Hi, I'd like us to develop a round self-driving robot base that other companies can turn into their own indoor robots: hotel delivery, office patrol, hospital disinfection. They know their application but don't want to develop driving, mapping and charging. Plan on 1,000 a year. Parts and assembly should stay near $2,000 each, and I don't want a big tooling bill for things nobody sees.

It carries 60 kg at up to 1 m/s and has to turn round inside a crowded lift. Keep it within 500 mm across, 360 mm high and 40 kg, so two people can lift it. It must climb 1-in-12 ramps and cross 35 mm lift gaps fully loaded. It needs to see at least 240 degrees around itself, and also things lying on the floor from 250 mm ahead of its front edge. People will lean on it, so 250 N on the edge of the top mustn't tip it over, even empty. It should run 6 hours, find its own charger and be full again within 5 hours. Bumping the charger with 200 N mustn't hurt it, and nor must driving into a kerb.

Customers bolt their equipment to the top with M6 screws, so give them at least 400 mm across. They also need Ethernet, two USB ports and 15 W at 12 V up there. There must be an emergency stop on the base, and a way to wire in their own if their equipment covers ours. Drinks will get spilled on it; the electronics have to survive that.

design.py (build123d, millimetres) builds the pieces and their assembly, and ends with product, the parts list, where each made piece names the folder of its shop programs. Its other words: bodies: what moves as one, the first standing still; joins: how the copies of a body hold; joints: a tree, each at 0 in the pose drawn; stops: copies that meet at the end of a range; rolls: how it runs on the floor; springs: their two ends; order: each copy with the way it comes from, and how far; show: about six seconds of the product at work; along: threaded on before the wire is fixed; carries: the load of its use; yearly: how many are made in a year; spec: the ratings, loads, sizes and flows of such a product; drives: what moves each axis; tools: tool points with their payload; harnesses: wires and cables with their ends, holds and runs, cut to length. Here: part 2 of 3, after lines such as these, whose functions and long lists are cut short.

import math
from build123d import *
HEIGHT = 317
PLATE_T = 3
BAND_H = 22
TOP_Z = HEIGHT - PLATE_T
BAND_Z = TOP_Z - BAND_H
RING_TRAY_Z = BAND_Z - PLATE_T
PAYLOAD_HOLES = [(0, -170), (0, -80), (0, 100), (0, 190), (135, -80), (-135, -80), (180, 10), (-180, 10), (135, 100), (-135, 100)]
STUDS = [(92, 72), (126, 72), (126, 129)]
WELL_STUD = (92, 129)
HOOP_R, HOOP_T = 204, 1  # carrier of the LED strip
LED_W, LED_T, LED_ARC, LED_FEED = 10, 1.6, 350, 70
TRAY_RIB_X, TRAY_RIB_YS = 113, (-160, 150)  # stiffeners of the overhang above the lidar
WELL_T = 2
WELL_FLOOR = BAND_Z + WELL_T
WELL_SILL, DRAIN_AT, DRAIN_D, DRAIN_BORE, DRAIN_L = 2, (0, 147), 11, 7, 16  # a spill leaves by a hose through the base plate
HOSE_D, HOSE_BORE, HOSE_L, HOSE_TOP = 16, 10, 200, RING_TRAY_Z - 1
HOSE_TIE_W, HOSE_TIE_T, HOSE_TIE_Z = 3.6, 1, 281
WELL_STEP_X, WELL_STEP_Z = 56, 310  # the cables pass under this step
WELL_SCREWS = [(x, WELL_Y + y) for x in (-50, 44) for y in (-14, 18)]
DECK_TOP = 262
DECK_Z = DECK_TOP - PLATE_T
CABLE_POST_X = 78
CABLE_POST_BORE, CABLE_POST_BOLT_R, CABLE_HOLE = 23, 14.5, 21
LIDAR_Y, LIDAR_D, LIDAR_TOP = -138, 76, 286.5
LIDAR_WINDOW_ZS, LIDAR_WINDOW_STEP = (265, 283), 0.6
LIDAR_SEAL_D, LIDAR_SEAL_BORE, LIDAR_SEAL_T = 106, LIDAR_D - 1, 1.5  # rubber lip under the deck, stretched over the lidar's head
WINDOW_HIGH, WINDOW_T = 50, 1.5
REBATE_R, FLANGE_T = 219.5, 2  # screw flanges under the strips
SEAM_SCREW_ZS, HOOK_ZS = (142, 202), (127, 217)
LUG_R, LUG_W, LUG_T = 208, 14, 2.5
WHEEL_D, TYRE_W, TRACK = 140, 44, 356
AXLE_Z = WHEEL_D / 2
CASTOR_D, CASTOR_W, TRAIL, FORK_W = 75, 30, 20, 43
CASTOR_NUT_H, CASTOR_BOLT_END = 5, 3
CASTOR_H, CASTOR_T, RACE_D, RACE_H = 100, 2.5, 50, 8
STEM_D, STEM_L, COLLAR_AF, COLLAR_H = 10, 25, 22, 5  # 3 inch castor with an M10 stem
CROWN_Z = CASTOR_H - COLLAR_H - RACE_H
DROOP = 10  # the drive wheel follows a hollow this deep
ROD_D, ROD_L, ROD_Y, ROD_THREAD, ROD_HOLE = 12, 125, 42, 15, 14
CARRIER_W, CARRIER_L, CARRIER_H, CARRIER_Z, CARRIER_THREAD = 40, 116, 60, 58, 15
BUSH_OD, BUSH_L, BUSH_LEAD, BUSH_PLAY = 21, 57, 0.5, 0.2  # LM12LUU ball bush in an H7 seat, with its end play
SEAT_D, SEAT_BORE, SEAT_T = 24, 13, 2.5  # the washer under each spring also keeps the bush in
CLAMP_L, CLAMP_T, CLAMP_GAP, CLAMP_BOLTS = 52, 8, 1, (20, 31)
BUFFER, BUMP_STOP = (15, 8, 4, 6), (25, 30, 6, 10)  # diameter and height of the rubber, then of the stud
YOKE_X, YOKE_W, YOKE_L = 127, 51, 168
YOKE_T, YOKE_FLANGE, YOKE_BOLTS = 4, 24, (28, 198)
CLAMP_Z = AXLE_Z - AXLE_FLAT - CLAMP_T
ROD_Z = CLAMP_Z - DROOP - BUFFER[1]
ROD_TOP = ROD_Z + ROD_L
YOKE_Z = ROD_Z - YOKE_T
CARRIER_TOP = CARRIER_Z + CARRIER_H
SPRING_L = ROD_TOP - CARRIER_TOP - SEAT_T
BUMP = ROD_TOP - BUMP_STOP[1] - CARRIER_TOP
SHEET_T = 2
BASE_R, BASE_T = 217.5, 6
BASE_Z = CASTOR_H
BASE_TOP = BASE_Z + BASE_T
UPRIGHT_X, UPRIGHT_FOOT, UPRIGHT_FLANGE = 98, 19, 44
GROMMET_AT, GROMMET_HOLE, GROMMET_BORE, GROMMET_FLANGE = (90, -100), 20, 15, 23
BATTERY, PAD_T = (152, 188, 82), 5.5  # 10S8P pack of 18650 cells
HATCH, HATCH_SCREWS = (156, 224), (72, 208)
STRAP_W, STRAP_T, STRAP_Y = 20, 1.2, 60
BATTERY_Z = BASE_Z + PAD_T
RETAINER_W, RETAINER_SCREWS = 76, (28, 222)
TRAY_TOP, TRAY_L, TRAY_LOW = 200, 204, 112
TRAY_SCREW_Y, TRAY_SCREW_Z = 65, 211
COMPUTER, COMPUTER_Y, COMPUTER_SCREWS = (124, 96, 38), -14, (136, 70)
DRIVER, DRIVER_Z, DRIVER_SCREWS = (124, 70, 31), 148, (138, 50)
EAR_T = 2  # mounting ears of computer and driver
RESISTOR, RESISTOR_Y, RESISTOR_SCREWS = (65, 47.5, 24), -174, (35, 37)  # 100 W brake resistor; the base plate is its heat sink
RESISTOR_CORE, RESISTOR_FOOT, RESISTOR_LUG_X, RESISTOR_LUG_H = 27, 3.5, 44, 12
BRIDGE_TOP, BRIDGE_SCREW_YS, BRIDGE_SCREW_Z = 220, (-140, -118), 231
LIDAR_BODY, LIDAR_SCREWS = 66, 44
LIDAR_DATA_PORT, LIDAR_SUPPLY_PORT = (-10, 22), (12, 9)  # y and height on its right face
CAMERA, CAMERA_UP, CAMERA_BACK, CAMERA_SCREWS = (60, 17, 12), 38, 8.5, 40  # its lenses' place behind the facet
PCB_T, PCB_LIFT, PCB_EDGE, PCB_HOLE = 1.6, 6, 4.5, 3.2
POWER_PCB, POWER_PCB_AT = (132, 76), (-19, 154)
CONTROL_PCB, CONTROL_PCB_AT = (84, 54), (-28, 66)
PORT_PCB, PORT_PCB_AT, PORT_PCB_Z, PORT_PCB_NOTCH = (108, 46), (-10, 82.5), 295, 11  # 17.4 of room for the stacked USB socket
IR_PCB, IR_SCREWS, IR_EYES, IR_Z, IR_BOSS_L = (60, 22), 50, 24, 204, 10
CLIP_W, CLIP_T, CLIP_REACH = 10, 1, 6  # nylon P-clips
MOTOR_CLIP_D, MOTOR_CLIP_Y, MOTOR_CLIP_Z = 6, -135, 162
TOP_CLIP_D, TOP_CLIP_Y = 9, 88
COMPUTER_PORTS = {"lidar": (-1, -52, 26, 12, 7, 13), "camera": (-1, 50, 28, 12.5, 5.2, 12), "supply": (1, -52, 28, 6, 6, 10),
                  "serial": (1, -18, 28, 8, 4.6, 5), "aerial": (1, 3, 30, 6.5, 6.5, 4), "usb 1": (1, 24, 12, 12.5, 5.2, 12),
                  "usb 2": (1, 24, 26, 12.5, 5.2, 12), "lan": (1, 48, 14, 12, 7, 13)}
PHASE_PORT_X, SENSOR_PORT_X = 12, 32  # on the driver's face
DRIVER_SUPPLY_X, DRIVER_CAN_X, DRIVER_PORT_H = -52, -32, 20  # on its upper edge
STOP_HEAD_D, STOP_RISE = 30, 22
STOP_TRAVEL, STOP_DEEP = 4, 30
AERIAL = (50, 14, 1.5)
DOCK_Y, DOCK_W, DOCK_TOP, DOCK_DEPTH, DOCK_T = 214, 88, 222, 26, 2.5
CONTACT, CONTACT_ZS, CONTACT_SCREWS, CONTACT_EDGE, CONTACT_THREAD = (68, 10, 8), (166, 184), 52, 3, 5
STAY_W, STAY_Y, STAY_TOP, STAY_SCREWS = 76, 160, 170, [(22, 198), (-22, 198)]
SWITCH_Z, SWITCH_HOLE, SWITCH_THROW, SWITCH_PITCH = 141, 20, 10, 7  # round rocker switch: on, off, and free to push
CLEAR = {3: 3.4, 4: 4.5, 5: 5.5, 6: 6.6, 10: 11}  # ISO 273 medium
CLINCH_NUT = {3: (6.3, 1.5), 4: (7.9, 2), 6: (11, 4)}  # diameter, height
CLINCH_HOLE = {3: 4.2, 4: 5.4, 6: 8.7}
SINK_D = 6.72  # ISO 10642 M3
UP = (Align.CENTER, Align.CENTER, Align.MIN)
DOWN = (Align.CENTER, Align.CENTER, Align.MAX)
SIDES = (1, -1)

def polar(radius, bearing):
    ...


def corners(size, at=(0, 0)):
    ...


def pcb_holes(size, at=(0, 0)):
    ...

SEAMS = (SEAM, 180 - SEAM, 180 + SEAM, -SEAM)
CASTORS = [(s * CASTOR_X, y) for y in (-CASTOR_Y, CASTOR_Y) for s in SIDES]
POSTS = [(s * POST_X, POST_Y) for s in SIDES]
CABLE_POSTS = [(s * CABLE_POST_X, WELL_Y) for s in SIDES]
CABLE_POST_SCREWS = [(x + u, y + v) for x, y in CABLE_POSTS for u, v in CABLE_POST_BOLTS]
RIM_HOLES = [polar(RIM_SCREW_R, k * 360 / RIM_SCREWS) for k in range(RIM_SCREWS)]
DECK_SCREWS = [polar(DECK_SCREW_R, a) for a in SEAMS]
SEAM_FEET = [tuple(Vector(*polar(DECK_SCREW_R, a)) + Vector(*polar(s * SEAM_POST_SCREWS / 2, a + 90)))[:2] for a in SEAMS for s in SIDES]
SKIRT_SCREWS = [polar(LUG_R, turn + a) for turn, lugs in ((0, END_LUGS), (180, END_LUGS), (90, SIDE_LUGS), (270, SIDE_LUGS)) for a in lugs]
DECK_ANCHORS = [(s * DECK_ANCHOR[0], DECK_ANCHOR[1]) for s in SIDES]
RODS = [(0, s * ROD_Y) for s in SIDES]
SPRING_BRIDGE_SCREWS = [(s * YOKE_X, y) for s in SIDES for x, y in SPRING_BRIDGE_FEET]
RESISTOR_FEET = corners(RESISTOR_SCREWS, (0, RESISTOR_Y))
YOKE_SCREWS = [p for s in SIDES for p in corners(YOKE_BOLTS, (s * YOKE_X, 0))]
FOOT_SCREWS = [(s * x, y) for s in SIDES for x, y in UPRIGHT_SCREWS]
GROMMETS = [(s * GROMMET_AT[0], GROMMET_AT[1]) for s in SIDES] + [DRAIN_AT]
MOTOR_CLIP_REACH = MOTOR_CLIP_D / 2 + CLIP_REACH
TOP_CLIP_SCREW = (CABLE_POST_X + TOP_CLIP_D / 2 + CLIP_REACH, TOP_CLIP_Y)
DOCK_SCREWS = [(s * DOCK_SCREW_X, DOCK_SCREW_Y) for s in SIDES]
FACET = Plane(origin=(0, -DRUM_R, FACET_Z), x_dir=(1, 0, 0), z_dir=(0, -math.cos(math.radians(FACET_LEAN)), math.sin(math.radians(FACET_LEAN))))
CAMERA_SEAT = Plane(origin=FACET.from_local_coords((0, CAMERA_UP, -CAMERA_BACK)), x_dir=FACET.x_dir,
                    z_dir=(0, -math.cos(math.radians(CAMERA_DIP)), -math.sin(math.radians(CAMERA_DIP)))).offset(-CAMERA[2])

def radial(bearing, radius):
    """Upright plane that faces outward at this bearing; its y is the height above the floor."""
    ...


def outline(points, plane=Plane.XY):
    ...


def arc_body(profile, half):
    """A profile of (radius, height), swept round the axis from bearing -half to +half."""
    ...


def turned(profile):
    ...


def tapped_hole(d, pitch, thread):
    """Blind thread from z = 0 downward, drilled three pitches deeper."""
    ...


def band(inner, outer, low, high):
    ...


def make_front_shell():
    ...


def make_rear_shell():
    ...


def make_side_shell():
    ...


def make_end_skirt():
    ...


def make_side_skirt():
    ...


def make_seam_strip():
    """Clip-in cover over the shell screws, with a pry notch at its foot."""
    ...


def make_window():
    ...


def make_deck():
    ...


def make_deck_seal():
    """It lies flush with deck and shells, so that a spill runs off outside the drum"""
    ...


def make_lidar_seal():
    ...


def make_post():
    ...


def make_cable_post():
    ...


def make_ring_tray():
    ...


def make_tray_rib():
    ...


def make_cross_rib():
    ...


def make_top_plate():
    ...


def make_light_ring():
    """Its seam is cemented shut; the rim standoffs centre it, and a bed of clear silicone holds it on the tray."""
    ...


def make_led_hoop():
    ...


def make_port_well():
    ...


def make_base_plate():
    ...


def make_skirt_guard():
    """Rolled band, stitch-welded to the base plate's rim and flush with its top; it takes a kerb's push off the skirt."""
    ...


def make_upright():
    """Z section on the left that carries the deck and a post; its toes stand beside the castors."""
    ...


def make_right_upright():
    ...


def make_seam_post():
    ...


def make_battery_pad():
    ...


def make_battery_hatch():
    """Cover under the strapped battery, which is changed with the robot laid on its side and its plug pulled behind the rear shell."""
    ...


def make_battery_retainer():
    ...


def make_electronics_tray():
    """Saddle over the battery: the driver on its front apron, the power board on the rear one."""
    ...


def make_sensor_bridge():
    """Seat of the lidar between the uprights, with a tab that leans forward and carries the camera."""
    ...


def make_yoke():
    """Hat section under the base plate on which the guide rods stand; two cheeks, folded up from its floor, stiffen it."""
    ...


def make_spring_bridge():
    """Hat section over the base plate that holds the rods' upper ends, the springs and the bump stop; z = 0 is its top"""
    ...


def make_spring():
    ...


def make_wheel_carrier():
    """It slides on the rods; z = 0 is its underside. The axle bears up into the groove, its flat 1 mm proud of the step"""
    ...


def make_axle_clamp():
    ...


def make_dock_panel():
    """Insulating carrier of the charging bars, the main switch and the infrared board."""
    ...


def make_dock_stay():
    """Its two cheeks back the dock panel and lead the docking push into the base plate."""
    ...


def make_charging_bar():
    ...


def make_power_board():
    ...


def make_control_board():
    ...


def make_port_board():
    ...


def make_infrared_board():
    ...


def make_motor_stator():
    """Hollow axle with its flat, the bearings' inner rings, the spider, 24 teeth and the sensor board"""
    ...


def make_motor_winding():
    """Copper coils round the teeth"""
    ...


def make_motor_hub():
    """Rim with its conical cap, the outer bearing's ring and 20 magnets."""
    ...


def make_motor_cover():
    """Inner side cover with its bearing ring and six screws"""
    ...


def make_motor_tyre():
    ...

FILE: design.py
# Castor: z = 0 is the floor, z is the swivel axis, and the wheel lies toward -y.

def make_castor_stem():
    """Threaded stem with its spanner collar, upper race and kingpin"""
    top, under, tip, r = CASTOR_H - COLLAR_H, CROWN_Z - CASTOR_T - 0.1, CASTOR_H + STEM_L, STEM_D / 2
    with BuildPart() as stem:
        add(turned([(0, tip), (r - 1, tip), (r, tip - 1), (r, top), (RACE_D / 2 - 3, top), (RACE_D / 2, top - 3), (RACE_D / 2, CROWN_Z),
                    (6, CROWN_Z), (6, under), (15, under), (13, under - 3), (0, under - 3)]))
        with BuildSketch(Plane.XY.offset(top)):
            RegularPolygon(COLLAR_AF / 2, 6, major_radius=False)
        extrude(amount=COLLAR_H)
    return stem.part


def make_castor_fork():
    crown, axle, nose, r = CROWN_Z, CASTOR_D / 2, -TRAIL - 9, RACE_D / 2
    with BuildPart() as fork:
        for inset, high, mode in ((0, crown, Mode.ADD), (CASTOR_T, crown - CASTOR_T, Mode.SUBTRACT)):
            leg, head = FORK_W / 2 - inset, r - inset
            with BuildSketch():
                with BuildLine():
                    Polyline((-head, 0), (-leg, -14), (-leg, nose), (leg, nose), (leg, -14), (head, 0))
                    CenterArc((0, 0), head, 0, 180)
                make_face()
            extrude(amount=high, mode=mode)
        with BuildSketch(Plane.YZ) as side:
            Polygon((nose, axle - 10), (-TRAIL + 7, axle - 10), (r + 1, 60), (r + 1, crown + 1), (-r, crown + 1), (nose, 74), align=None)
            fillet(side.vertices().group_by(Axis.Y)[0], 7)
        extrude(amount=FORK_W, both=True, mode=Mode.INTERSECT)
        Hole(6.05)
        with BuildSketch(Plane.YZ.offset(FORK_W / 2), Plane.YZ.offset(-FORK_W / 2 - CASTOR_NUT_H)):  # head and nut of the axle bolt
            with Locations((-TRAIL, axle)):
                RegularPolygon(5.8, 6, rotation=30)
        extrude(amount=CASTOR_NUT_H)
        proud = CASTOR_NUT_H + CASTOR_BOLT_END
        with Locations((-proud / 2, -TRAIL, axle)):
            Cylinder(3, FORK_W + proud, rotation=(0, 90, 0))
        with Locations((0, -TRAIL, axle)):
            Cylinder(4, FORK_W, rotation=(0, 90, 0))
    return fork.part


def make_castor_wheel():
    with BuildPart() as wheel:
        Cylinder(CASTOR_D / 2, CASTOR_W)
        fillet(wheel.edges().filter_by(GeomType.CIRCLE), 13)
        for s in SIDES:
            add(turned([(9, s * 16), (23, s * 16), (21, s * 11), (9, s * 11)]), mode=Mode.SUBTRACT)
        Cylinder(9, FORK_W - 2 * CASTOR_T - 0.4)
        Hole(4.05)
    return wheel.part


def make_lidar():
    """z = 0 is its seat; the scan window lies in the slot."""
    with BuildPart() as lidar:
        with BuildSketch():
            RectangleRounded(LIDAR_BODY, LIDAR_BODY, 8)
        extrude(amount=32)
        with Locations((0, 0, 32)):
            Cylinder(LIDAR_D / 2, LIDAR_TOP - BRIDGE_TOP - 32, align=UP)
        fillet(lidar.edges().group_by(Axis.Z)[-1], 2)
        add(turned(band(LIDAR_D / 2 - LIDAR_WINDOW_STEP, LIDAR_D, *(z - BRIDGE_TOP for z in LIDAR_WINDOW_ZS))), mode=Mode.SUBTRACT)
        with Locations(*corners((LIDAR_SCREWS, LIDAR_SCREWS))):
            Cylinder(1.5, 8, align=UP, mode=Mode.SUBTRACT)
        for at, mouth in ((LIDAR_DATA_PORT, (26, 12, 7)), (LIDAR_SUPPLY_PORT, (10, 6, 4.6))):  # RJ45 and JST PH
            with Locations((-LIDAR_BODY / 2, *at)):
                Box(*mouth, mode=Mode.SUBTRACT)
    return lidar.part


# ---------------------------------------------------------------- other bought units

def make_battery():
    with BuildPart() as battery:
        Box(*BATTERY, align=UP)
        fillet(battery.edges(), 4)
    return battery.part


def make_battery_strap():
    """It slings the pack from the retainer, and is its handle."""
    x, top = BATTERY[0] / 2, BATTERY[2]
    with BuildPart() as strap:
        with BuildSketch(Plane.XZ) as loop:
            Polygon((-x, 0), (x, 0), (x, top), (RETAINER_W / 2, top + PLATE_T), (-RETAINER_W / 2, top + PLATE_T), (-x, top), align=None)
            fillet(loop.vertices().filter_by_position(Axis.Y, 0, top), 4)
            inside = loop.face()
            offset(amount=STRAP_T)
            add(inside, mode=Mode.SUBTRACT)
        extrude(amount=STRAP_W / 2, both=True)
    return strap.part


def finned_case(size, screws):
    with BuildPart() as case:
        with BuildSketch():
            RectangleRounded(size[0], size[1], 2)
        extrude(amount=size[2])
        with BuildSketch():
            RectangleRounded(screws[0] + 12, screws[1] + 12, 3)
            with Locations(*corners(screws)):
                Circle(CLEAR[4] / 2, mode=Mode.SUBTRACT)
        extrude(amount=EAR_T)
        with Locations(*[(0, s * y, size[2]) for s in SIDES for y in range(12, size[1] // 2 - 3, 6)]):
            Box(size[0], 3, 8, mode=Mode.SUBTRACT)
    return case.part


def make_computer():
    with BuildPart() as computer:
        add(finned_case(COMPUTER, COMPUTER_SCREWS))
        for face, x, z, w, h, deep in COMPUTER_PORTS.values():
            with Locations((x, face * COMPUTER[1] / 2, z)):
                Box(w, 2 * deep, h, mode=Mode.SUBTRACT)
    return computer.part


def make_motor_driver():
    with BuildPart() as driver:
        add(finned_case(DRIVER, DRIVER_SCREWS))
        for x, mouth in ((PHASE_PORT_X, (12, 5.8)), (SENSOR_PORT_X, (13.2, 7.2))):
            with Locations(*[(s * x, 0, DRIVER[2]) for s in SIDES]):
                Box(*mouth, 12, mode=Mode.SUBTRACT)
        for x, mouth in ((DRIVER_SUPPLY_X, 10.5), (DRIVER_CAN_X, 13)):  # XT30 and JST XH
            with Locations((x, DRIVER[1] / 2, DRIVER_PORT_H)):
                Box(mouth, 12, 6, mode=Mode.SUBTRACT)
    return driver.part


def make_brake_resistor():
    with BuildPart() as resistor:
        Box(*RESISTOR[:2], RESISTOR_FOOT, align=UP)
        Box(RESISTOR[0], RESISTOR_CORE, RESISTOR[2], align=UP)
        with Locations(*[(0, y, RESISTOR[2]) for y in range(-10, 11, 4)]):
            Box(RESISTOR[0], 2, 5, mode=Mode.SUBTRACT)
        with Locations(*corners(RESISTOR_SCREWS)):
            Hole(CLEAR[4] / 2)
        with Locations((0, 0, RESISTOR_LUG_H)):
            Cylinder(7, RESISTOR[0] + 4, rotation=(0, 90, 0))
            Cylinder(1.5, 2 * RESISTOR_LUG_X, rotation=(0, 90, 0))
    return resistor.part


def make_depth_camera():
    with BuildPart() as camera:
        with BuildSketch():
            RectangleRounded(*CAMERA[:2], 3)
        extrude(amount=CAMERA[2])
        with Locations(*[(x, 0, CAMERA[2]) for x in (-20, 0, 20)]):
            Cylinder(4, 2, mode=Mode.SUBTRACT)
        with GridLocations(CAMERA_SCREWS, 0, 2, 1):
            Cylinder(1.5, 6, align=UP, mode=Mode.SUBTRACT)
        with Locations((CAMERA[0] / 2, 0, CAMERA[2] / 2)):
            Box(13, 8.6, 2.8, mode=Mode.SUBTRACT)  # USB-C
    return camera.part


def make_aerial():
    with BuildPart() as aerial:
        Box(*AERIAL, align=UP)
    return aerial.part


def make_led_strip():
    with BuildPart() as strip:
        add(arc_body(band(HOOP_R, HOOP_R + LED_T, -LED_W / 2, LED_W / 2), LED_ARC / 2))
    return strip.part


def make_stop_body():
    with BuildPart() as body:
        add(turned([(0, 0), (6.6, 0), (6.6, 5), (9, 5), (10, 4), (10, 0), (8, 0), (8, -10), (7.2, -10), (7.2, -STOP_DEEP), (0, -STOP_DEEP)]))
        with Locations(*[(s * 4, 0, -STOP_DEEP) for s in SIDES]):
            Box(0.5, 2.8, 6, align=DOWN)
    return body.part


def make_stop_head():
    with BuildPart() as head:
        with Locations((0, 0, STOP_RISE)):
            Cylinder(STOP_HEAD_D / 2, STOP_RISE - 5 - STOP_TRAVEL, align=DOWN)
        fillet(head.edges().group_by(Axis.Z)[-1], 3.5)
        with Locations((0, 0, STOP_TRAVEL)):
            Cylinder(6.5, 8, align=UP)
    return head.part


def make_stop_nut():
    with BuildPart() as nut:
        Cylinder(10, 4, align=DOWN)
        Hole(8)
        with PolarLocations(10, 12):
            Hole(1)
    return nut.part


def make_switch_body():
    with BuildPart() as body:
        r = SWITCH_HOLE / 2 - 0.1
        add(turned([(0, -4), (8.6, -4), (8.6, 2), (10.5, 2), (11.5, 0), (r, 0), (r, -14), (0, -14)]))
        for s in SIDES:
            wing = [(s * (r - 1), -DOCK_T), (s * (r + 0.6), -DOCK_T), (s * (r - 1), -12)]
            extrude(outline(wing, Plane.XZ), 2, both=True)
        with Locations(*[(0, k * SWITCH_PITCH, -14) for k in (-1, 0, 1)]):
            Box(4.8, 0.8, 8, align=DOWN)
    return body.part


def make_switch_rocker():
    with BuildPart() as rocker:
        Sphere(8.5)
        with Locations((0, 0, 1)):
            Box(20, 20, 6, mode=Mode.INTERSECT)
    return rocker.part


def make_grommet(panel):
    """z = 0 is the panel's upper face."""
    with BuildPart() as grommet:
        with Locations((0, 0, 1), (0, 0, -panel - 1)):
            Cylinder(GROMMET_FLANGE / 2, 2)
        fillet(grommet.edges().filter_by(GeomType.CIRCLE), 0.8)
        Cylinder(GROMMET_HOLE / 2, panel, align=DOWN)
        Hole(GROMMET_BORE / 2)
        fillet(grommet.edges(Select.LAST).filter_by(GeomType.CIRCLE), 0.4)
    return grommet.part


def make_hose_tie():
    with BuildPart() as tie:
        Cylinder(HOSE_D / 2 + HOSE_TIE_T, HOSE_TIE_W)
        with Locations((0, -HOSE_D / 2 - 2)):
            Box(5, 4, HOSE_TIE_W + 2)
        Hole(HOSE_D / 2 - 0.2)
    return tie.part


def make_snap_bushing():
    r = CABLE_HOLE / 2 - 0.1
    with BuildPart() as bushing:
        add(turned([(r - 1, 0), (r, 1), (r + 1.5, 1), (r + 1.5, 0), (r, 0), (r, -PLATE_T - 0.3), (r + 0.6, -PLATE_T - 0.3),
                    (r - 0.3, -PLATE_T - 4), (r - 1, -PLATE_T - 4)]))
        with PolarLocations(r, 6):
            Box(4, 1.5, PLATE_T + 4, align=DOWN, mode=Mode.SUBTRACT)
    return bushing.part


def make_p_clip(d):
    """The cable runs along y; the screw's tab lies toward +x."""
    with BuildPart() as clip:
        with BuildSketch(Plane.XZ):
            Rectangle(d / 2 + CLIP_REACH + 5, 2 * CLIP_T, align=Align.MIN)
            with Locations((0, d / 2 + CLIP_T)):
                Circle(d / 2 + CLIP_T)
                Circle(d / 2, mode=Mode.SUBTRACT)
        extrude(amount=CLIP_W / 2, both=True)
        with Locations((d / 2 + CLIP_REACH, 0)):
            Hole(CLEAR[3] / 2)
    return clip.part


def make_bush():
    with BuildPart() as bush:
        Cylinder(BUSH_OD / 2, BUSH_L, align=UP)
        chamfer(bush.edges().filter_by(GeomType.CIRCLE), 0.4)
        Hole(ROD_D / 2)
    return bush.part


def make_guide_rod():
    with BuildPart() as rod:
        Cylinder(ROD_D / 2, ROD_L, align=UP)  # 12 h6
        chamfer(rod.edges().filter_by(GeomType.CIRCLE), 0.5)
        with Locations(Pos(0, 0, ROD_L), Rot(180, 0, 0)):
            add(tapped_hole(6, 1, ROD_THREAD), mode=Mode.SUBTRACT)
    return rod.part


def make_sleeve(outer, bore, length):
    with BuildPart() as sleeve:
        Cylinder(outer / 2, length, align=UP)
        Hole(bore / 2)
    return sleeve.part


def make_buffer(d, height, stud, stud_length):
    with BuildPart() as buffer:
        Cylinder(d / 2, height, align=UP)
        chamfer(buffer.edges().sort_by(Axis.Z)[-1], 1)
        Cylinder(stud / 2, stud_length, align=DOWN)
    return buffer.part


# ---------------------------------------------------------------- fasteners

HEADS = {("cap", 5): (8.5, 5, 4), ("cap", 6): (10, 6, 5), ("button", 3): (5.7, 1.65, 2), ("button", 4): (7.6, 2.2, 2.5),
         ("button", 5): (9.5, 2.75, 3), ("button", 6): (10.5, 3.3, 4), ("flange", 4): (9.4, 2.2, 2.5),
         ("pan", 2.9): (5.5, 2.4, 2), ("sunk", 3): (SINK_D, 1.86, 2)}  # head diameter, head height, key


def make_screw(kind, d, length):
    across, high, key = HEADS[kind, d]
    r, rim = d / 2, across / 2
    head = {"cap": [(r, 0), (rim, 0), (rim, 0.9 * high), (0.9 * rim, high), (0, high)],
            "sunk": [(r, -high), (rim, 0), (0, 0)]}.get(kind, [(r, 0), (rim, 0), (rim, 0.2 * high), (0.8 * rim, 0.65 * high), (0.5 * rim, high), (0, high)])
    with BuildPart() as screw:
        add(turned([(0, -length), (0.8 * r, -length), (r, 0.2 * r - length), *head]))
        with BuildSketch(Plane.XY.offset(head[-1][1])):
            RegularPolygon(key / 2, 6, major_radius=False)
        extrude(amount=-0.6 * high, mode=Mode.SUBTRACT)
    return screw.part


def make_lock_nut():
    with BuildPart() as nut:
        with BuildSketch():
            RegularPolygon(8, 6, major_radius=False)
        extrude(amount=8.4)
        Cylinder(7.5, 11.4, align=UP)
        Hole(STEM_D / 2)
    return nut.part


def make_clinch_nut(d):
    across, high = CLINCH_NUT[d]
    with BuildPart() as nut:
        Cylinder(across / 2, high, align=UP)
        Cylinder(CLINCH_HOLE[d] / 2, 0.9, align=DOWN)
        Hole(d / 2)
    return nut.part


# ---------------------------------------------------------------- places

def on_top(spots, z):
    return [Pos(x, y, z) for x, y in spots]


def under(spots, z):
    return [Pos(x, y, z) * FLIP for x, y in spots]


def both(*places):
    """These places on the left (+x) side, then turned half round to the right."""
    return [hand * place for hand in HANDS for place in places]


def in_yokes(*places):
    """These places, given from the middle of a yoke, on the left side and then on the right."""
    return [Pos(s * YOKE_X, 0) * place for s in SIDES for place in places]


def rearward(x, y, z):
    return Plane(origin=(x, y, z), x_dir=(-1, 0, 0), z_dir=(0, 1, 0)).location


def through_uprights(ys, z):
    return [Pos(s * (UPRIGHT_X + SHEET_T), y, z) * Rot(0, s * 90, 0) for s in SIDES for y in ys]


FLIP = Rot(180, 0, 0)
HANDS = [Rot(0, 0, 0), Rot(0, 0, 180)]
MOTOR_CLIPS = [Plane(origin=(s * UPRIGHT_X, MOTOR_CLIP_Y, MOTOR_CLIP_Z), x_dir=(0, 0, 1), z_dir=(-s, 0, 0)).location for s in SIDES]
HUBS = both(Pos(TRACK / 2, 0, AXLE_Z) * Rot(0, 90, 180))
SWIVELS = [Pos(x, y) * HANDS[y > 0] for x, y in CASTORS]
DRIVER_SEAT = Pos(0, -TRAY_L / 2, DRIVER_Z) * Rot(90, 0, 0)
POWER_SEAT = rearward(POWER_PCB_AT[0], TRAY_L / 2 + PCB_LIFT, POWER_PCB_AT[1])
CONTROL_SEAT = Pos(*CONTROL_PCB_AT, TRAY_TOP + PCB_LIFT)
IR_SEAT = rearward(0, DOCK_Y - DOCK_T - IR_BOSS_L - PCB_T, IR_Z)
STOP_SEAT = Pos(*CABLE_POSTS[1], WELL_FLOOR)
AERIAL_SEAT = Pos(0, DOCK_Y, DOCK_TOP) * Rot(-1.5, 0, 0) * Pos(0, -DOCK_DEPTH / 2)
BOARD_FIXINGS = [seat * Pos(x, y) for seat, size in ((POWER_SEAT, POWER_PCB), (CONTROL_SEAT, CONTROL_PCB)) for x, y in pcb_holes(size)]
TRAY_FIXINGS = through_uprights((-TRAY_SCREW_Y, TRAY_SCREW_Y), TRAY_SCREW_Z)
BRIDGE_FIXINGS = through_uprights(BRIDGE_SCREW_YS, BRIDGE_SCREW_Z)
SHELL_FIXINGS = [radial(a, REBATE_R).location * Pos(0, z) for a in SEAMS for z in SEAM_SCREW_ZS]

PLACES = {
    "Base plate": [Pos(0, 0, BASE_Z)],
    "Skirt guard": HANDS,
    "Upright": [Pos()],
    "Right upright": [Pos()],
    "Seam post": [Rot(0, 0, a) for a in SEAMS],
    "Deck": [Pos(0, 0, DECK_Z)],
    "Foot screw": on_top(FOOT_SCREWS, BASE_TOP + SHEET_T),
    "Seam post screw": under(SEAM_FEET, BASE_Z),
    "Deck screw": on_top(DECK_SCREWS + DECK_ANCHORS, DECK_TOP),
    "Post nut": under(POSTS, DECK_Z - SHEET_T),
    "Seam nut": on_top(SEAM_FEET, BASE_TOP + SHEET_T) + [at * Pos(0, 0, -FLANGE_T - SHEET_T) * FLIP for at in SHELL_FIXINGS],
    "Deck nut": under(DECK_SCREWS + DECK_ANCHORS, DECK_Z - SHEET_T),
    "Snap bushing": under(CABLE_POSTS[:1], DECK_Z) + on_top(CABLE_POSTS[:1], BAND_Z),
    "Grommet": on_top(GROMMETS, BASE_TOP),
    "Deck grommet": on_top([DRAIN_AT], DECK_TOP),
    "Deck seal": [Pos(0, 0, DECK_Z)],
    "Lidar seal": [Pos(0, LIDAR_Y, DECK_Z - LIDAR_SEAL_T)],
    "Drain hose": on_top([DRAIN_AT], HOSE_TOP - HOSE_L),
    "Hose tie": on_top([DRAIN_AT], HOSE_TIE_Z),
    "Castor stem": SWIVELS,
    "Castor fork": SWIVELS,
    "Castor wheel": [at * Pos(0, -TRAIL, CASTOR_D / 2) * Rot(0, 90, 0) for at in SWIVELS],
    "Castor nut": on_top(CASTORS, BASE_TOP),
    "Yoke": in_yokes(Pos(0, 0, YOKE_Z)),
    "Guide rod": in_yokes(*on_top(RODS, ROD_Z)),
    "Rod screw": in_yokes(*under(RODS, YOKE_Z), *on_top(RODS, ROD_TOP + YOKE_T)),
    "Wheel carrier": in_yokes(Pos(0, 0, CARRIER_Z)),
    "Axle clamp": in_yokes(Pos(0, 0, CLAMP_Z)),
    "Bush": in_yokes(*on_top(RODS, CARRIER_TOP - BUSH_L - BUSH_PLAY)),
    "Spring seat": in_yokes(*on_top(RODS, CARRIER_TOP)),
    "Spring": in_yokes(*on_top(RODS, CARRIER_TOP + SEAT_T)),
    "Spring bridge": in_yokes(Pos(0, 0, ROD_TOP + YOKE_T) * FLIP),
    "Spring bridge screw": on_top(SPRING_BRIDGE_SCREWS, BASE_TOP + YOKE_T),
    "Buffer": in_yokes(Pos(0, 0, ROD_Z)),
    "Bump stop": in_yokes(Pos(0, 0, ROD_TOP) * FLIP),
    "Clamp screw": in_yokes(*under(corners(CLAMP_BOLTS), CLAMP_Z)),
    "Yoke bolt": under(YOKE_SCREWS, BASE_Z - YOKE_T),
    "Motor stator": HUBS,
    "Motor winding": HUBS,
    "Motor hub": HUBS,
    "Motor cover": HUBS,
    "Motor tyre": HUBS,
    "Motor clip": MOTOR_CLIPS,
    "Top clip": [Pos(CABLE_POST_X, TOP_CLIP_Y, BAND_Z)],
    "Clip screw": [at * Pos(MOTOR_CLIP_REACH, 0, 2 * CLIP_T) for at in MOTOR_CLIPS] + on_top([TOP_CLIP_SCREW], BAND_Z + 2 * CLIP_T),
    "Battery hatch": [Pos(0, 0, BASE_Z - PLATE_T)],
    "Hatch screw": under(corners(HATCH_SCREWS), BASE_Z - PLATE_T),
    "Battery pad": [Pos(0, 0, BASE_Z)],
    "Battery": [Pos(0, 0, BATTERY_Z)],
    "Battery strap": [Pos(0, s * STRAP_Y, BATTERY_Z) for s in SIDES],
    "Battery retainer": [Pos()],
    "Retainer screw": on_top(corners(RETAINER_SCREWS), BASE_TOP + PLATE_T),
    "Electronics tray": [Pos()],
    "Tray nut": under(corners(COMPUTER_SCREWS, (0, COMPUTER_Y)), TRAY_TOP - SHEET_T)
        + [DRIVER_SEAT * at for at in under(corners(DRIVER_SCREWS), -SHEET_T)] + [at * Pos(0, 0, -2 * SHEET_T) * FLIP for at in TRAY_FIXINGS],
    "Board standoff": [at * Pos(0, 0, -PCB_LIFT - SHEET_T) for at in BOARD_FIXINGS],
    "Tray screw": TRAY_FIXINGS,
    "Computer": [Pos(0, COMPUTER_Y, TRAY_TOP)],
    "Motor driver": [DRIVER_SEAT],
    "Computer screw": on_top(corners(COMPUTER_SCREWS, (0, COMPUTER_Y)), TRAY_TOP + EAR_T),
    "Driver screw": [DRIVER_SEAT * at for at in on_top(corners(DRIVER_SCREWS), EAR_T)],
    "Brake resistor": [Pos(0, RESISTOR_Y, BASE_TOP)],
    "Resistor screw": on_top(RESISTOR_FEET, BASE_TOP + RESISTOR_FOOT),
    "Power board": [POWER_SEAT],
    "Control board": [CONTROL_SEAT],
    "Board screw": [at * Pos(0, 0, PCB_T) for at in BOARD_FIXINGS] + on_top(pcb_holes(PORT_PCB, PORT_PCB_AT), PORT_PCB_Z + PCB_T),
    "Sensor bridge": [Pos()],
    "Bridge nut": [at * Pos(0, 0, -2 * SHEET_T) * FLIP for at in BRIDGE_FIXINGS],
    "Bridge screw": BRIDGE_FIXINGS,
    "Lidar": [Pos(0, LIDAR_Y, BRIDGE_TOP)],
    "Depth camera": [CAMERA_SEAT.location],
    "Lidar screw": under(corners((LIDAR_SCREWS, LIDAR_SCREWS), (0, LIDAR_Y)), BRIDGE_TOP - SHEET_T),
    "Camera screw": [CAMERA_SEAT.location * Pos(s * CAMERA_SCREWS / 2, 0, -SHEET_T) * FLIP for s in SIDES],
    "Dock stay": [Pos()],
    "Stay screw": on_top(STAY_SCREWS, BASE_TOP + SHEET_T),
    "Dock panel": [Pos()],
    "Dock screw": on_top(DOCK_SCREWS, BASE_TOP + LUG_T),
    "Charging bar": [rearward(0, DOCK_Y, z) for z in CONTACT_ZS],
    "Bar screw": [rearward(s * CONTACT_SCREWS / 2, DOCK_Y - DOCK_T, z) * FLIP for z in CONTACT_ZS for s in SIDES],
    "Lug screw": [rearward(0, DOCK_Y, z) * FLIP for z in CONTACT_ZS],
    "Infrared board": [IR_SEAT],
    "Infrared board screw": [IR_SEAT * Pos(s * IR_SCREWS / 2, 0) * FLIP for s in SIDES],
    "Main switch body": [rearward(0, DOCK_Y, SWITCH_Z)],
    "Main switch rocker": [rearward(0, DOCK_Y, SWITCH_Z)],
    "Aerial": [AERIAL_SEAT],
    "Post": on_top(POSTS, DECK_TOP),

    "Cable post": on_top(CABLE_POSTS, DECK_TOP),
    "Post bolt": on_top(POSTS, BAND_Z),
    "Cable post screw": on_top(CABLE_POST_SCREWS, BAND_Z),
    "Ring tray": [Pos(0, 0, RING_TRAY_Z)],
    "Tray rib": [Pos(s * TRAY_RIB_X - PLATE_T / 2, 0, BAND_Z) * Plane.YZ.location for s in SIDES],
    "Cross rib": [Pos(0, TRAY_RIB_YS[0] + PLATE_T, BAND_Z) * Plane.XZ.location],
    "Payload standoff": on_top(PAYLOAD_HOLES, RING_TRAY_Z),
    "Rim standoff": on_top(RIM_HOLES, RING_TRAY_Z),
    "Port standoff": on_top(pcb_holes(PORT_PCB, PORT_PCB_AT), RING_TRAY_Z),
    "LED hoop": [Pos(0, 0, BAND_Z)],
    "LED strip": [Pos(0, 0, BAND_Z + BAND_H / 2) * Rot(0, 0, LED_FEED + 180)],
    "Light ring": [Pos(0, 0, BAND_Z)],
    "Port well": [Pos()],
    "Well screw": on_top(WELL_SCREWS, WELL_FLOOR) + under([WELL_STUD], WELL_STEP_Z - WELL_T),
    "Port board": [Pos(*PORT_PCB_AT, PORT_PCB_Z)],
    "Stop button body": [STOP_SEAT],
    "Stop button head": [STOP_SEAT],
    "Stop button nut": [STOP_SEAT * Pos(0, 0, -WELL_T)],
    "Top plate": [Pos(0, 0, TOP_Z)],
    "Rim screw": on_top(RIM_HOLES, HEIGHT),
    "Accessory standoff": on_top(STUDS, TOP_Z),
    "Well spacer": [Pos(*WELL_STUD, WELL_STEP_Z)],
    "Front shell": [Pos()],
    "Rear shell": [Rot(0, 0, 180)],
    "Side shell": both(Rot(0, 0, 90)),
    "End skirt": HANDS,
    "Side skirt": both(Rot(0, 0, 90)),
    "Seam strip": [Rot(0, 0, a) for a in SEAMS],
    "Window": [FACET.offset(-WINDOW_T).location],
    "Shell screw": SHELL_FIXINGS,
    "Skirt screw": under(SKIRT_SCREWS, BASE_Z - LUG_T),
}


def placed(name, piece):
    return [place * piece for place in PLACES[name]]


if __name__ == "__main__":
    assembly = Compound(children=[
        *placed("Base plate", make_base_plate()),  # Base plate
        *placed("Skirt guard", make_skirt_guard()),  # Skirt guard
        *placed("Upright", make_upright()),  # Upright
        *placed("Right upright", make_right_upright()),  # Right upright
        *placed("Seam post", make_seam_post()),  # Seam post
        *placed("Deck", make_deck()),  # Deck
        *placed("Foot screw", make_screw("button", 5, 8)),  # Foot screw
        *placed("Seam post screw", make_screw("button", 4, 12)),  # Seam post screw
        *placed("Deck screw", make_screw("sunk", 3, 8)),  # Deck screw
        *placed("Post nut", make_clinch_nut(6)),  # Post nut
        *placed("Seam nut", make_clinch_nut(4)),  # Seam nut
        *placed("Deck nut", make_clinch_nut(3)),  # Deck nut
        *placed("Snap bushing", make_snap_bushing()),  # Snap bushing
        *placed("Grommet", make_grommet(BASE_T)),  # Grommet
        *placed("Deck grommet", make_grommet(PLATE_T)),  # Deck grommet
        *placed("Deck seal", make_deck_seal()),  # Deck seal
        *placed("Lidar seal", make_lidar_seal()),  # Lidar seal
        *placed("Drain hose", make_sleeve(HOSE_D, HOSE_BORE, HOSE_L)),  # Drain hose
        *placed("Hose tie", make_hose_tie()),  # Hose tie
        *placed("Castor stem", make_castor_stem()),  # Castor stem
        *placed("Castor fork", make_castor_fork()),  # Castor fork
        *placed("Castor wheel", make_castor_wheel()),  # Castor wheel
        *placed("Castor nut", make_lock_nut()),  # Castor nut
        *placed("Yoke", make_yoke()),  # Yoke
        *placed("Guide rod", make_guide_rod()),  # Guide rod
        *placed("Rod screw", make_screw("button", 6, 16)),  # Rod screw
        *placed("Wheel carrier", make_wheel_carrier()),  # Wheel carrier
        *placed("Axle clamp", make_axle_clamp()),  # Axle clamp
        *placed("Bush", make_bush()),  # Bush
        *placed("Spring seat", make_sleeve(SEAT_D, SEAT_BORE, SEAT_T)),  # Spring seat
        *placed("Spring", make_spring()),  # Spring
        *placed("Spring bridge", make_spring_bridge()),  # Spring bridge
        *placed("Spring bridge screw", make_screw("cap", 5, 10)),  # Spring bridge screw
        *placed("Buffer", make_buffer(*BUFFER)),  # Buffer
        *placed("Bump stop", make_buffer(*BUMP_STOP)),  # Bump stop
        *placed("Clamp screw", make_screw("button", 6, 20)),  # Clamp screw
        *placed("Yoke bolt", make_screw("cap", 5, 10)),  # Yoke bolt
        *placed("Motor stator", make_motor_stator()),  # Motor stator
        *placed("Motor winding", make_motor_winding()),  # Motor winding
        *placed("Motor hub", make_motor_hub()),  # Motor hub
        *placed("Motor cover", make_motor_cover()),  # Motor cover
        *placed("Motor tyre", make_motor_tyre()),  # Motor tyre
        *placed("Motor clip", make_p_clip(MOTOR_CLIP_D)),  # Motor clip
        *placed("Top clip", make_p_clip(TOP_CLIP_D)),  # Top clip
        *placed("Clip screw", make_screw("button", 3, 5)),  # Clip screw
        *placed("Battery hatch", make_battery_hatch()),  # Battery hatch
        *placed("Hatch screw", make_screw("button", 5, 8)),  # Hatch screw
        *placed("Battery pad", make_battery_pad()),  # Battery pad
        *placed("Battery", make_battery()),  # Battery
        *placed("Battery strap", make_battery_strap()),  # Battery strap
        *placed("Battery retainer", make_battery_retainer()),  # Battery retainer
        *placed("Retainer screw", make_screw("button", 5, 8)),  # Retainer screw
        *placed("Electronics tray", make_electronics_tray()),  # Electronics tray
        *placed("Tray nut", make_clinch_nut(4)),  # Tray nut
        *placed("Board standoff", make_sleeve(CLINCH_HOLE[3], 3, PCB_LIFT + SHEET_T)),  # Board standoff
        *placed("Tray screw", make_screw("button", 4, 8)),  # Tray screw
        *placed("Computer", make_computer()),  # Computer
        *placed("Motor driver", make_motor_driver()),  # Motor driver
        *placed("Computer screw", make_screw("button", 4, 6)),  # Computer screw
        *placed("Driver screw", make_screw("button", 4, 6)),  # Driver screw
        *placed("Brake resistor", make_brake_resistor()),  # Brake resistor
        *placed("Resistor screw", make_screw("button", 4, 8)),  # Resistor screw
        *placed("Power board", make_power_board()),  # Power board
        *placed("Control board", make_control_board()),  # Control board
        *placed("Board screw", make_screw("button", 3, 6)),  # Board screw
        *placed("Sensor bridge", make_sensor_bridge()),  # Sensor bridge
        *placed("Bridge nut", make_clinch_nut(4)),  # Bridge nut
        *placed("Bridge screw", make_screw("button", 4, 8)),  # Bridge screw
        *placed("Lidar", make_lidar()),  # Lidar
        *placed("Depth camera", make_depth_camera()),  # Depth camera
        *placed("Lidar screw", make_screw("button", 3, 8)),  # Lidar screw
        *placed("Camera screw", make_screw("button", 3, 6)),  # Camera screw
        *placed("Dock stay", make_dock_stay()),  # Dock stay
        *placed("Stay screw", make_screw("button", 5, 8)),  # Stay screw
        *placed("Dock panel", make_dock_panel()),  # Dock panel
        *placed("Dock screw", make_screw("button", 4, 8)),  # Dock screw
        *placed("Charging bar", make_charging_bar()),  # Charging bar
        *placed("Bar screw", make_screw("button", 3, 6)),  # Bar screw
        *placed("Lug screw", make_screw("button", 3, 4)),  # Lug screw
        *placed("Infrared board", make_infrared_board()),  # Infrared board
        *placed("Infrared board screw", make_screw("pan", 2.9, 9.5)),  # Infrared board screw
        *placed("Main switch body", make_switch_body()),  # Main switch body
        *placed("Main switch rocker", make_switch_rocker()),  # Main switch rocker
        *placed("Aerial", make_aerial()),  # Aerial
        *placed("Post", make_post()),  # Post
        *placed("Cable post", make_cable_post()),  # Cable post
        *placed("Post bolt", make_screw("cap", 6, 40)),  # Post bolt
        *placed("Cable post screw", make_screw("sunk", 3, 35)),  # Cable post screw
        *placed("Ring tray", make_ring_tray()),  # Ring tray
        *placed("Tray rib", make_tray_rib()),  # Tray rib
        *placed("Cross rib", make_cross_rib()),  # Cross rib
        *placed("Payload standoff", make_sleeve(CLINCH_HOLE[6], 6, BAND_H + PLATE_T)),  # Payload standoff
        *placed("Rim standoff", make_sleeve(CLINCH_HOLE[3], 3, BAND_H + PLATE_T)),  # Rim standoff
        *placed("Port standoff", make_sleeve(CLINCH_HOLE[3], 3, PORT_PCB_Z - RING_TRAY_Z)),  # Port standoff
        *placed("LED hoop", make_led_hoop()),  # LED hoop
        *placed("LED strip", make_led_strip()),  # LED strip
        *placed("Light ring", make_light_ring()),  # Light ring
        *placed("Port well", make_port_well()),  # Port well
        *placed("Well screw", make_screw("button", 3, 5)),  # Well screw
        *placed("Port board", make_port_board()),  # Port board
        *placed("Stop button body", make_stop_body()),  # Stop button body
        *placed("Stop button head", make_stop_head()),  # Stop button head
        *placed("Stop button nut", make_stop_nut()),  # Stop button nut
        *placed("Top plate", make_top_plate()),  # Top plate
        *placed("Rim screw", make_screw("sunk", 3, 8)),  # Rim screw
        *placed("Accessory standoff", make_sleeve(CLINCH_HOLE[3], 3, 10)),  # Accessory standoff
        *placed("Well spacer", make_sleeve(5, 3, 14)),  # Well spacer
        *placed("Front shell", make_front_shell()),  # Front shell
        *placed("Rear shell", make_rear_shell()),  # Rear shell
        *placed("Side shell", make_side_shell()),  # Side shell
        *placed("End skirt", make_end_skirt()),  # End skirt
        *placed("Side skirt", make_side_skirt()),  # Side skirt
        *placed("Seam strip", make_seam_strip()),  # Seam strip
        *placed("Window", make_window()),  # Window
        *placed("Shell screw", make_screw("flange", 4, 8)),  # Shell screw
        *placed("Skirt screw", make_screw("flange", 4, 8)),  # Skirt screw
    ])


# ---------------------------------------------------------------- product

def made(folder, material, finish):
    return {"folder": folder, "material": material, "finish": finish}


def bought(name, material, finish, grams, **more):
    return {"bought": name, "material": material, "finish": finish, "grams": grams, **more}


def thread(male, d, pitch, start, end):
    return {"male": male, "d": d, "pitch": pitch, "from": start, "to": end}


def m3_holes(spots, depth):
    return [thread(False, 3, 0.5, (x, y, 0), (x, y, depth)) for x, y in spots]


STEEL, BLACK, ZINC, WHITE, GREY = "mild steel S235", "black paint", "zinc steel", "#f6f5f7 plastic", "#868c92 plastic"
CASTOR = "swivel castor with threaded stem M10 x 25, 75 x 30 polyurethane, 60 kg"
HUB_MOTOR = "5.5 inch brushless hub motor wheel 36 V 150 W, 5 N m, with ball bearings, Hall sensors and 1024-line encoder"
STOP_BUTTON = "low emergency stop button 16 mm, 30 mm head, twist release, 1 NC"
MAIN_SWITCH = "snap-in DC main rocker switch for a 20 mm hole, ON-OFF-ON, 10 A 48 V, inrush 50 A"
FLANGE_SCREW = bought("flanged button head screw ISO 7380-2 M4 x 8", "steel", ZINC, 1.6, threads=[thread(True, 4, 0.7, (0, 0, 0), (0, 0, -8))])

PIECES = {
    "Base plate": made("base_plate", STEEL, BLACK),
    "Skirt guard": made("skirt_guard", STEEL, BLACK),
    "Upright": made("upright", STEEL, BLACK),
    "Right upright": made("right_upright", STEEL, BLACK),
    "Seam post": made("seam_post", STEEL, ZINC),
    "Deck": made("deck", STEEL, BLACK),
    "Foot screw": {"bought": "ISO7380 M5x8"},
    "Seam post screw": {"bought": "ISO7380 M4x12"},
    "Deck screw": {"bought": "ISO10642 M3x8", "finish": "blackened steel"},
    "Post nut": {"bought": "CLINCH M6"},
    "Seam nut": {"bought": "CLINCH M4"},
    "Deck nut": {"bought": "CLINCH M3"},
    "Snap bushing": bought("nylon snap bushing for a 21 mm hole, 3 mm panel", "PA6", "black plastic", 0.7),
    "Grommet": bought("rubber grommet for a 20 mm hole, 20 x 15, 6 mm panel", "rubber", "black rubber", 3),
    "Deck grommet": bought("rubber grommet for a 20 mm hole, 20 x 15, 3 mm panel", "rubber", "black rubber", 2),
    "Deck seal": bought("self-adhesive soft closed-cell EPDM foam sealing tape 3 x 3, 1.38 m", "foam", "black foam", 2),
    "Lidar seal": made("lidar_seal", "rubber EPDM", "black rubber"),
    "Drain hose": bought("EPDM water hose 10 x 16, 200 long", "rubber EPDM", "black rubber", 29),
    "Hose tie": bought("nylon cable tie 3.6 x 100, black", "PA6", "black plastic", 0.4, flexible=True),
    "Castor stem": bought(CASTOR, "steel", "blackened steel", 110, threads=[thread(True, STEM_D, 1.5, (0, 0, CASTOR_H), (0, 0, CASTOR_H + STEM_L))]),
    "Castor fork": bought(CASTOR, "steel", BLACK, 170),
    "Castor wheel": bought(CASTOR, "polyurethane on nylon", "black rubber", 95),
    "Castor nut": {"bought": "ISO7040 M10"},
    "Yoke": made("yoke", STEEL, BLACK),
    "Guide rod": bought("linear shaft 12 h6 x 125, hardened to 60 HRC, ground and hard chromed, both ends tapped M6", "hardened shaft steel", "chrome", 103,
                        threads=[thread(False, 6, 1, (0, 0, z), (0, 0, z + way * ROD_THREAD)) for z, way in ((0, 1), (ROD_L, -1))]),
    "Rod screw": {"bought": "ISO7380 M6x16", "finish": "blackened steel"},
    "Wheel carrier": made("wheel_carrier", "aluminium 6061-T6", "black anodised aluminium"),
    "Axle clamp": made("axle_clamp", STEEL, ZINC),
    "Bush": bought("linear ball bush 12 x 21 x 57, long, 657 N", "bearing steel", "ground steel", 80),
    "Spring seat": {"bought": "NYLON M12"},
    "Spring": made("spring", "spring steel", "steel"),
    "Spring bridge": made("spring_bridge", STEEL, ZINC),
    "Spring bridge screw": {"bought": "ISO4762 M5x10"},
    "Buffer": bought("rubber stop buffer 15 x 8 with a steel stud M4 x 6", "rubber NR", "black rubber", 4,
                     threads=[thread(True, BUFFER[2], 0.7, (0, 0, 0), (0, 0, -BUFFER[3]))]),
    "Bump stop": bought("rubber stop buffer 25 x 30 with a steel stud M6 x 10", "rubber NR", "black rubber", 25,
                        threads=[thread(True, BUMP_STOP[2], 1, (0, 0, 0), (0, 0, -BUMP_STOP[3]))]),
    "Clamp screw": {"bought": "ISO7380 M6x20"},
    "Yoke bolt": {"bought": "ISO4762 M5x10", "finish": "blackened steel"},
    "Motor stator": bought(HUB_MOTOR, "steel", "steel", 950),
    "Motor winding": bought(HUB_MOTOR, "copper", "copper", 330),
    "Motor hub": bought(HUB_MOTOR, "aluminium", BLACK, 780),
    "Motor cover": bought(HUB_MOTOR, "aluminium", BLACK, 170),
    "Motor tyre": bought(HUB_MOTOR, "rubber", "black rubber", 270),
    "Motor clip": bought("nylon P-clip 6 mm, 10 wide, for an M3 screw, black", "PA6", "black plastic", 1),
    "Top clip": bought("nylon P-clip 9 mm, 10 wide, for an M3 screw, black", "PA6", "black plastic", 1),
    "Clip screw": {"bought": "ISO7380 M3x5", "finish": "blackened steel"},
    "Battery hatch": made("battery_hatch", STEEL, BLACK),
    "Hatch screw": {"bought": "ISO7380 M5x8", "finish": "blackened steel"},
    "Battery pad": made("battery_pad", "foam", "black foam"),
    "Battery": bought("lithium-ion battery pack 37 V 20 Ah, with protection board (BMS), thermistor and XT60 lead", "lithium cells", "blue plastic", 4600),
    "Battery strap": bought("hook-and-loop battery strap 20 x 600", "webbing", "black fabric", 10, flexible=True),
    "Battery retainer": made("battery_retainer", STEEL, ZINC),
    "Retainer screw": {"bought": "ISO7380 M5x8"},
    "Electronics tray": made("electronics_tray", "aluminium 5052-H32", "aluminium"),
    "Tray nut": {"bought": "CLINCH M4"},
    "Board standoff": {"bought": "STANDOFF M3x8"},
    "Tray screw": {"bought": "ISO7380 M4x8"},
    "Computer": bought("fanless x86 navigation computer 12 V 15 W with Wi-Fi, 2 LAN, 3 USB and RS-232 port", "aluminium", "dark grey paint", 600),
    "Motor driver": bought("two-channel hub servo driver 24 to 48 V, 15 A peak a channel, CAN, quick-stop input", "aluminium", "black anodised aluminium", 400),
    "Computer screw": {"bought": "ISO7380 M4x6"},
    "Driver screw": {"bought": "ISO7380 M4x6"},
    "Brake resistor": bought("aluminium-housed wirewound resistor 1 ohm, rated 100 W", "aluminium", "gold anodised aluminium", 115),
    "Resistor screw": {"bought": "ISO7380 M4x8"},
    "Power board": made("power_board", "FR4", "green"),
    "Control board": made("control_board", "FR4", "green"),
    "Board screw": {"bought": "ISO7380 M3x6"},
    "Sensor bridge": made("sensor_bridge", STEEL, BLACK),
    "Bridge nut": {"bought": "CLINCH M4"},
    "Bridge screw": {"bought": "ISO7380 M4x8"},
    "Lidar": bought("270 degree lidar, 905 nm, 25 m, 12 V 4 W, with RJ45 and JST PH sockets", "PC", "black plastic", 280,
                        threads=m3_holes(corners((LIDAR_SCREWS, LIDAR_SCREWS)), 8)),
    "Depth camera": bought("depth camera 79 x 63 degrees, USB-C, 5 V 2 W", "aluminium", "dark grey paint", 40,
                               threads=m3_holes([(s * CAMERA_SCREWS / 2, 0) for s in SIDES], 6)),
    "Lidar screw": {"bought": "ISO7380 M3x8"},
    "Camera screw": {"bought": "ISO7380 M3x6"},
    "Dock stay": made("dock_stay", STEEL, ZINC),
    "Stay screw": {"bought": "ISO7380 M5x8"},
    "Dock panel": made("dock_panel", "PC-ABS V0", "black plastic"),
    "Dock screw": {"bought": "ISO7380 M4x8"},
    "Charging bar": made("charging_bar", "brass C360", "nickel"),
    "Bar screw": {"bought": "ISO7380 M3x6"},
    "Lug screw": {"bought": "ISO7380 M3x4"},
    "Infrared board": made("infrared_board", "FR4", "green"),
    "Infrared board screw": {"bought": "TAPPING 2.9x9.5"},
    "Main switch body": bought(MAIN_SWITCH, "PA6", "black plastic", 4),
    "Main switch rocker": bought(MAIN_SWITCH, "PC", "black plastic", 1.6),
    "Aerial": bought("self-adhesive Wi-Fi patch aerial with SMA lead", "FR4", "black plastic", 3),
    "Post": made("post", "aluminium 6061-T6", "black anodised aluminium"),
    "Cable post": made("cable_post", "aluminium 6061-T6", "black anodised aluminium"),
    "Post bolt": {"bought": "ISO4762 M6x40"},
    "Cable post screw": {"bought": "ISO10642 M3x35"},
    "Ring tray": made("ring_tray", STEEL, BLACK),
    "Tray rib": made("tray_rib", STEEL, BLACK),
    "Cross rib": made("cross_rib", STEEL, BLACK),
    "Payload standoff": {"bought": "STANDOFF M6x25", "finish": "blackened steel"},
    "Rim standoff": {"bought": "STANDOFF M3x25"},
    "Port standoff": {"bought": "STANDOFF M3x6"},
    "LED hoop": made("led_hoop", "aluminium 5052-H32", "aluminium"),
    "LED strip": bought("self-adhesive RGB LED strip 12 V 9 W, 10 mm x 1.25 m", "silicone", "white plastic", 35, flexible=True),
    "Light ring": made("light_ring", "acrylic", "#9ff5fc plastic"),
    "Port well": made("port_well", "ABS", "black plastic"),
    "Well screw": {"bought": "ISO7380 M3x5", "finish": "blackened steel"},
    "Port board": made("port_board", "FR4", "green"),
    "Stop button body": bought(STOP_BUTTON, "PA6", "black plastic", 10, threads=[thread(True, 16, 1, (0, 0, -10), (0, 0, -0.5))]),
    "Stop button head": bought(STOP_BUTTON, "PA6", "red plastic", 6),
    "Stop button nut": bought(STOP_BUTTON, "PA6", "grey plastic", 1.5, threads=[thread(False, 16, 1, (0, 0, -4), (0, 0, 0))]),
    "Top plate": made("top_plate", "aluminium 5052-H32", "#303032 paint"),
    "Rim screw": {"bought": "ISO10642 M3x8", "finish": "blackened steel"},
    "Accessory standoff": {"bought": "STANDOFF M3x10", "finish": "blackened steel"},
    "Well spacer": bought("round threaded spacer M3 x 14, 5 across", "steel", "blackened steel", 2, threads=m3_holes([(0, 0)], 14)),
    "Front shell": made("front_shell", "ABS", WHITE),
    "Rear shell": made("rear_shell", "ABS", WHITE),
    "Side shell": made("side_shell", "ABS", WHITE),
    "End skirt": made("end_skirt", "ABS", GREY),
    "Side skirt": made("side_skirt", "ABS", GREY),
    "Seam strip": made("seam_strip", "ABS", WHITE),
    "Window": made("window", "acrylic", "#202022 plastic"),
    "Shell screw": FLANGE_SCREW,
    "Skirt screw": FLANGE_SCREW,
}


def copies(name, *numbers):
    """Names of these copies of a piece, or of all of them."""
    return [f"{name}-{n}" for n in numbers or range(1, len(PLACES[name]) + 1)]


def of_side(name, k):
    """The copies of a piece in the left (1) or right (2) drive module."""
    each = len(PLACES[name]) // 2
    return copies(name)[(k - 1) * each:k * each]


def put(names, way=None, travel=30):
    return {"put": [names] if isinstance(names, str) else names, **({"from": way, "travel": travel} if way else {})}


def group(name, steps, way, travel):
    return [{"group": name, "steps": steps}, put("@" + name, way, travel)]


def seam_nuts(k):
    """The two nuts in a seam post's foot, then the two in its web."""
    return copies("Seam nut", *(first + 2 * k - i for first in (0, len(SEAM_FEET)) for i in (1, 0)))


def upright_nuts(k):
    return [f"Post nut-{k}", f"Deck nut-{len(SEAMS) + k}"]


def outward(bearing):
    return (*polar(1, bearing), 0)


ABOVE, BELOW, LEFT, RIGHT, FRONT, REAR = (0, 0, 1), (0, 0, -1), (1, 0, 0), (-1, 0, 0), (0, -1, 0), (0, 1, 0)
DRIVE_SIDES = ((1, "left", 1), (2, "right", -1))
UPRIGHTS = ("Upright-1", "Right upright-1")
CASTOR_NAMES = ("front left", "front right", "rear left", "rear right")
MOTOR_FIXED, MOTOR_TURNING = ("Motor stator", "Motor winding"), ("Motor hub", "Motor cover", "Motor tyre")

bodies = {"chassis": ["Base plate-1"], "stop head": ["Stop button head-1"], "rocker": ["Main switch rocker-1"]}
joints, stops, springs, drives = [], [], [], []
for k, side, s in DRIVE_SIDES:
    carrier, wheel, lift = f"{side} carrier", f"{side} wheel", f"{side} suspension"
    bodies[carrier] = [c for n in ("Wheel carrier", "Axle clamp", "Clamp screw", "Bush", "Spring seat", *MOTOR_FIXED) for c in of_side(n, k)]
    bodies[wheel] = [f"{n}-{k}" for n in MOTOR_TURNING]
    joints += [{"name": lift, "type": "slide", "on": "chassis", "moves": carrier, "at": (s * YOKE_X, ROD_Y, AXLE_Z), "axis": ABOVE, "range": (-DROOP, BUMP)},
               {"name": wheel, "type": "hinge", "on": carrier, "moves": wheel, "at": (s * TRACK / 2, 0, AXLE_Z), "axis": LEFT}]
    stops += [{"joint": lift, "at": BUMP, "between": [f"Wheel carrier-{k}", f"Bump stop-{k}"]},
              {"joint": lift, "at": -DROOP, "between": [f"Axle clamp-{k}", f"Buffer-{k}"]}]
    springs += [{"copy": spring, "from": [carrier, (s * YOKE_X, y, ROD_TOP - SPRING_L)], "to": ["chassis", (s * YOKE_X, y, ROD_TOP)]}
                for spring, (x, y) in zip(of_side("Spring", k), RODS)]
    drives.append({"joint": wheel, "by": [f"Motor stator-{k}", f"Motor hub-{k}"], "rated": 5, "peak": 9, "speed": 820, "brake": False})
for k, (name, (x, y)) in enumerate(zip(CASTOR_NAMES, CASTORS), 1):
    fork, wheel = f"{name} fork", f"{name} castor"
    bodies[fork], bodies[wheel] = copies("Castor fork", k), copies("Castor wheel", k)
    joints += [{"name": f"{name} swivel", "type": "hinge", "on": "chassis", "moves": fork, "at": (x, y, CROWN_Z), "axis": ABOVE},
               {"name": wheel, "type": "hinge", "on": fork, "moves": wheel, "at": (x, y + math.copysign(TRAIL, y), CASTOR_D / 2), "axis": LEFT}]
joints += [{"name": "stop button", "type": "slide", "on": "chassis", "moves": "stop head", "at": (*CABLE_POSTS[1], WELL_FLOOR + STOP_RISE),
            "axis": BELOW, "range": (0, STOP_TRAVEL), "holds_by": ["Stop button body-1", "Stop button head-1"]},
           {"name": "main switch", "type": "hinge", "on": "chassis", "moves": "rocker", "at": (0, DOCK_Y, SWITCH_Z), "axis": LEFT,
            "range": (-SWITCH_THROW, SWITCH_THROW), "holds_by": ["Main switch body-1", "Main switch rocker-1"]}]

# The yoke, rod, spring bridge, clamp, foot, hatch and stay screws and the post bolts are set with medium threadlocker, left unlisted
# The clamp screws take 3 N m, the rod screws 8 and the castor nuts 35. The carrier spaces the rods while their screws are tightened.
joins = [
    *[[c, f"Seam post-{k}", "press"] for k in (1, 2, 3, 4) for c in seam_nuts(k) + copies("Deck nut", k)],
    *[[c, "Electronics tray-1", "press"] for c in copies("Tray nut") + copies("Board standoff")],
    *[[c, "Sensor bridge-1", "press"] for c in copies("Bridge nut")],
    *[[c, "Ring tray-1", "press"] for c in copies("Payload standoff") + copies("Rim standoff") + copies("Port standoff")],
    *[[c, "Top plate-1", "press"] for c in copies("Accessory standoff")],
    *[[c, upright, "press"] for k, upright in enumerate(UPRIGHTS, 1) for c in upright_nuts(k)],
    *[[c, "Ring tray-1", "weld"] for c in copies("Tray rib") + copies("Cross rib")],
    *[[c, "Base plate-1", "weld"] for c in copies("Skirt guard")],
    ["Light ring-1", "Ring tray-1", "glue"],
    *[[c, "Battery retainer-1", "tie"] for c in copies("Battery strap")],
    *[[strip, post, "snap"] for strip, post in zip(copies("Seam strip"), copies("Seam post"))],
    ["Main switch body-1", "Dock panel-1", "snap"],
    ["Snap bushing-1", "Deck-1", "snap"],
    ["Snap bushing-2", "Ring tray-1", "snap"],
    ["Window-1", "Front shell-1", "glue"],
    ["Hose tie-1", "Drain hose-1", "tie"],
    ["Drain hose-1", "Port well-1", "press"],
    # These five have self-adhesive backs
    ["Deck seal-1", "Deck-1", "glue"],
    ["Lidar seal-1", "Deck-1", "glue"],
    ["LED strip-1", "LED hoop-1", "glue"],
    ["Aerial-1", "Dock panel-1", "glue"],
    ["Battery pad-1", "Battery hatch-1", "glue"],
]


def drive_module(k, side, s):
    carrier = [put(f"Wheel carrier-{k}"), put(of_side("Bush", k), ABOVE, 70),
               put([f"{n}-{k}" for n in MOTOR_FIXED + MOTOR_TURNING], (s, 0, 0), 60),
               put(f"Axle clamp-{k}", BELOW, 80), put(of_side("Clamp screw", k), BELOW, 80)]
    steps = [put(f"Yoke-{k}"), put(f"Buffer-{k}", ABOVE, 80), put(of_side("Guide rod", k), ABOVE, 80), put(of_side("Rod screw", k)[:2], BELOW),
             *group(f"{side} wheel carrier", carrier, ABOVE, 170)]
    return group(f"{side} drive module", steps, BELOW, 170)


def spring_bridge(k, side, s):
    """It squeezes the springs by 25 mm, with 77 N, while the wheel hangs on its buffer."""
    return [put(of_side("Spring seat", k), ABOVE, 60), put(of_side("Spring", k), ABOVE, 60),
            *group(f"{side} spring bridge", [put(f"Spring bridge-{k}"), put(f"Bump stop-{k}", BELOW, 70)], ABOVE, 70),
            put(of_side("Spring bridge screw", k) + of_side("Rod screw", k)[2:], ABOVE, 70)]


def castor(k):
    return [f"Castor {n}-{k}" for n in ("stem", "fork", "wheel")]


def seam_post(k, bearing):
    steps = [put(f"Seam post-{k}"), put(seam_nuts(k)[:2], ABOVE, 20), put(seam_nuts(k)[2:], outward(bearing + 180)), put(f"Deck nut-{k}", BELOW, 20)]
    return group(f"seam post {k}", steps, outward(bearing), 30)


electronics = [
    put("Electronics tray-1"), put(copies("Tray nut", 1, 2, 3, 4), BELOW), put(copies("Tray nut", 5, 6, 7, 8), REAR),
    put(copies("Tray nut", 9, 10), RIGHT), put(copies("Tray nut", 11, 12), LEFT),
    put(copies("Board standoff", 1, 2, 3, 4), FRONT), put(copies("Board standoff", 5, 6, 7, 8), BELOW),
    put("Computer-1", ABOVE), put(copies("Computer screw"), ABOVE, 50), put("Motor driver-1", FRONT), put(copies("Driver screw"), FRONT, 50),
    put("Power board-1", REAR), put(copies("Board screw", 1, 2, 3, 4), REAR),
    put("Control board-1", ABOVE, 50), put(copies("Board screw", 5, 6, 7, 8), ABOVE, 50)]
sensors = [
    put("Sensor bridge-1"), put(copies("Bridge nut", 1, 2), RIGHT), put(copies("Bridge nut", 3, 4), LEFT),
    put("Depth camera-1", tuple(CAMERA_SEAT.z_dir)), put(copies("Camera screw"), tuple(-CAMERA_SEAT.z_dir)),
    put("Lidar-1", ABOVE), put(copies("Lidar screw"), BELOW)]
dock = [
    put("Dock panel-1"), put(copies("Charging bar"), REAR), put(copies("Bar screw") + copies("Lug screw"), FRONT, 40),
    put(["Main switch body-1", "Main switch rocker-1"], REAR, 40),
    put("Infrared board-1", FRONT, 40), put(copies("Infrared board screw"), FRONT), put("Aerial-1", ABOVE)]
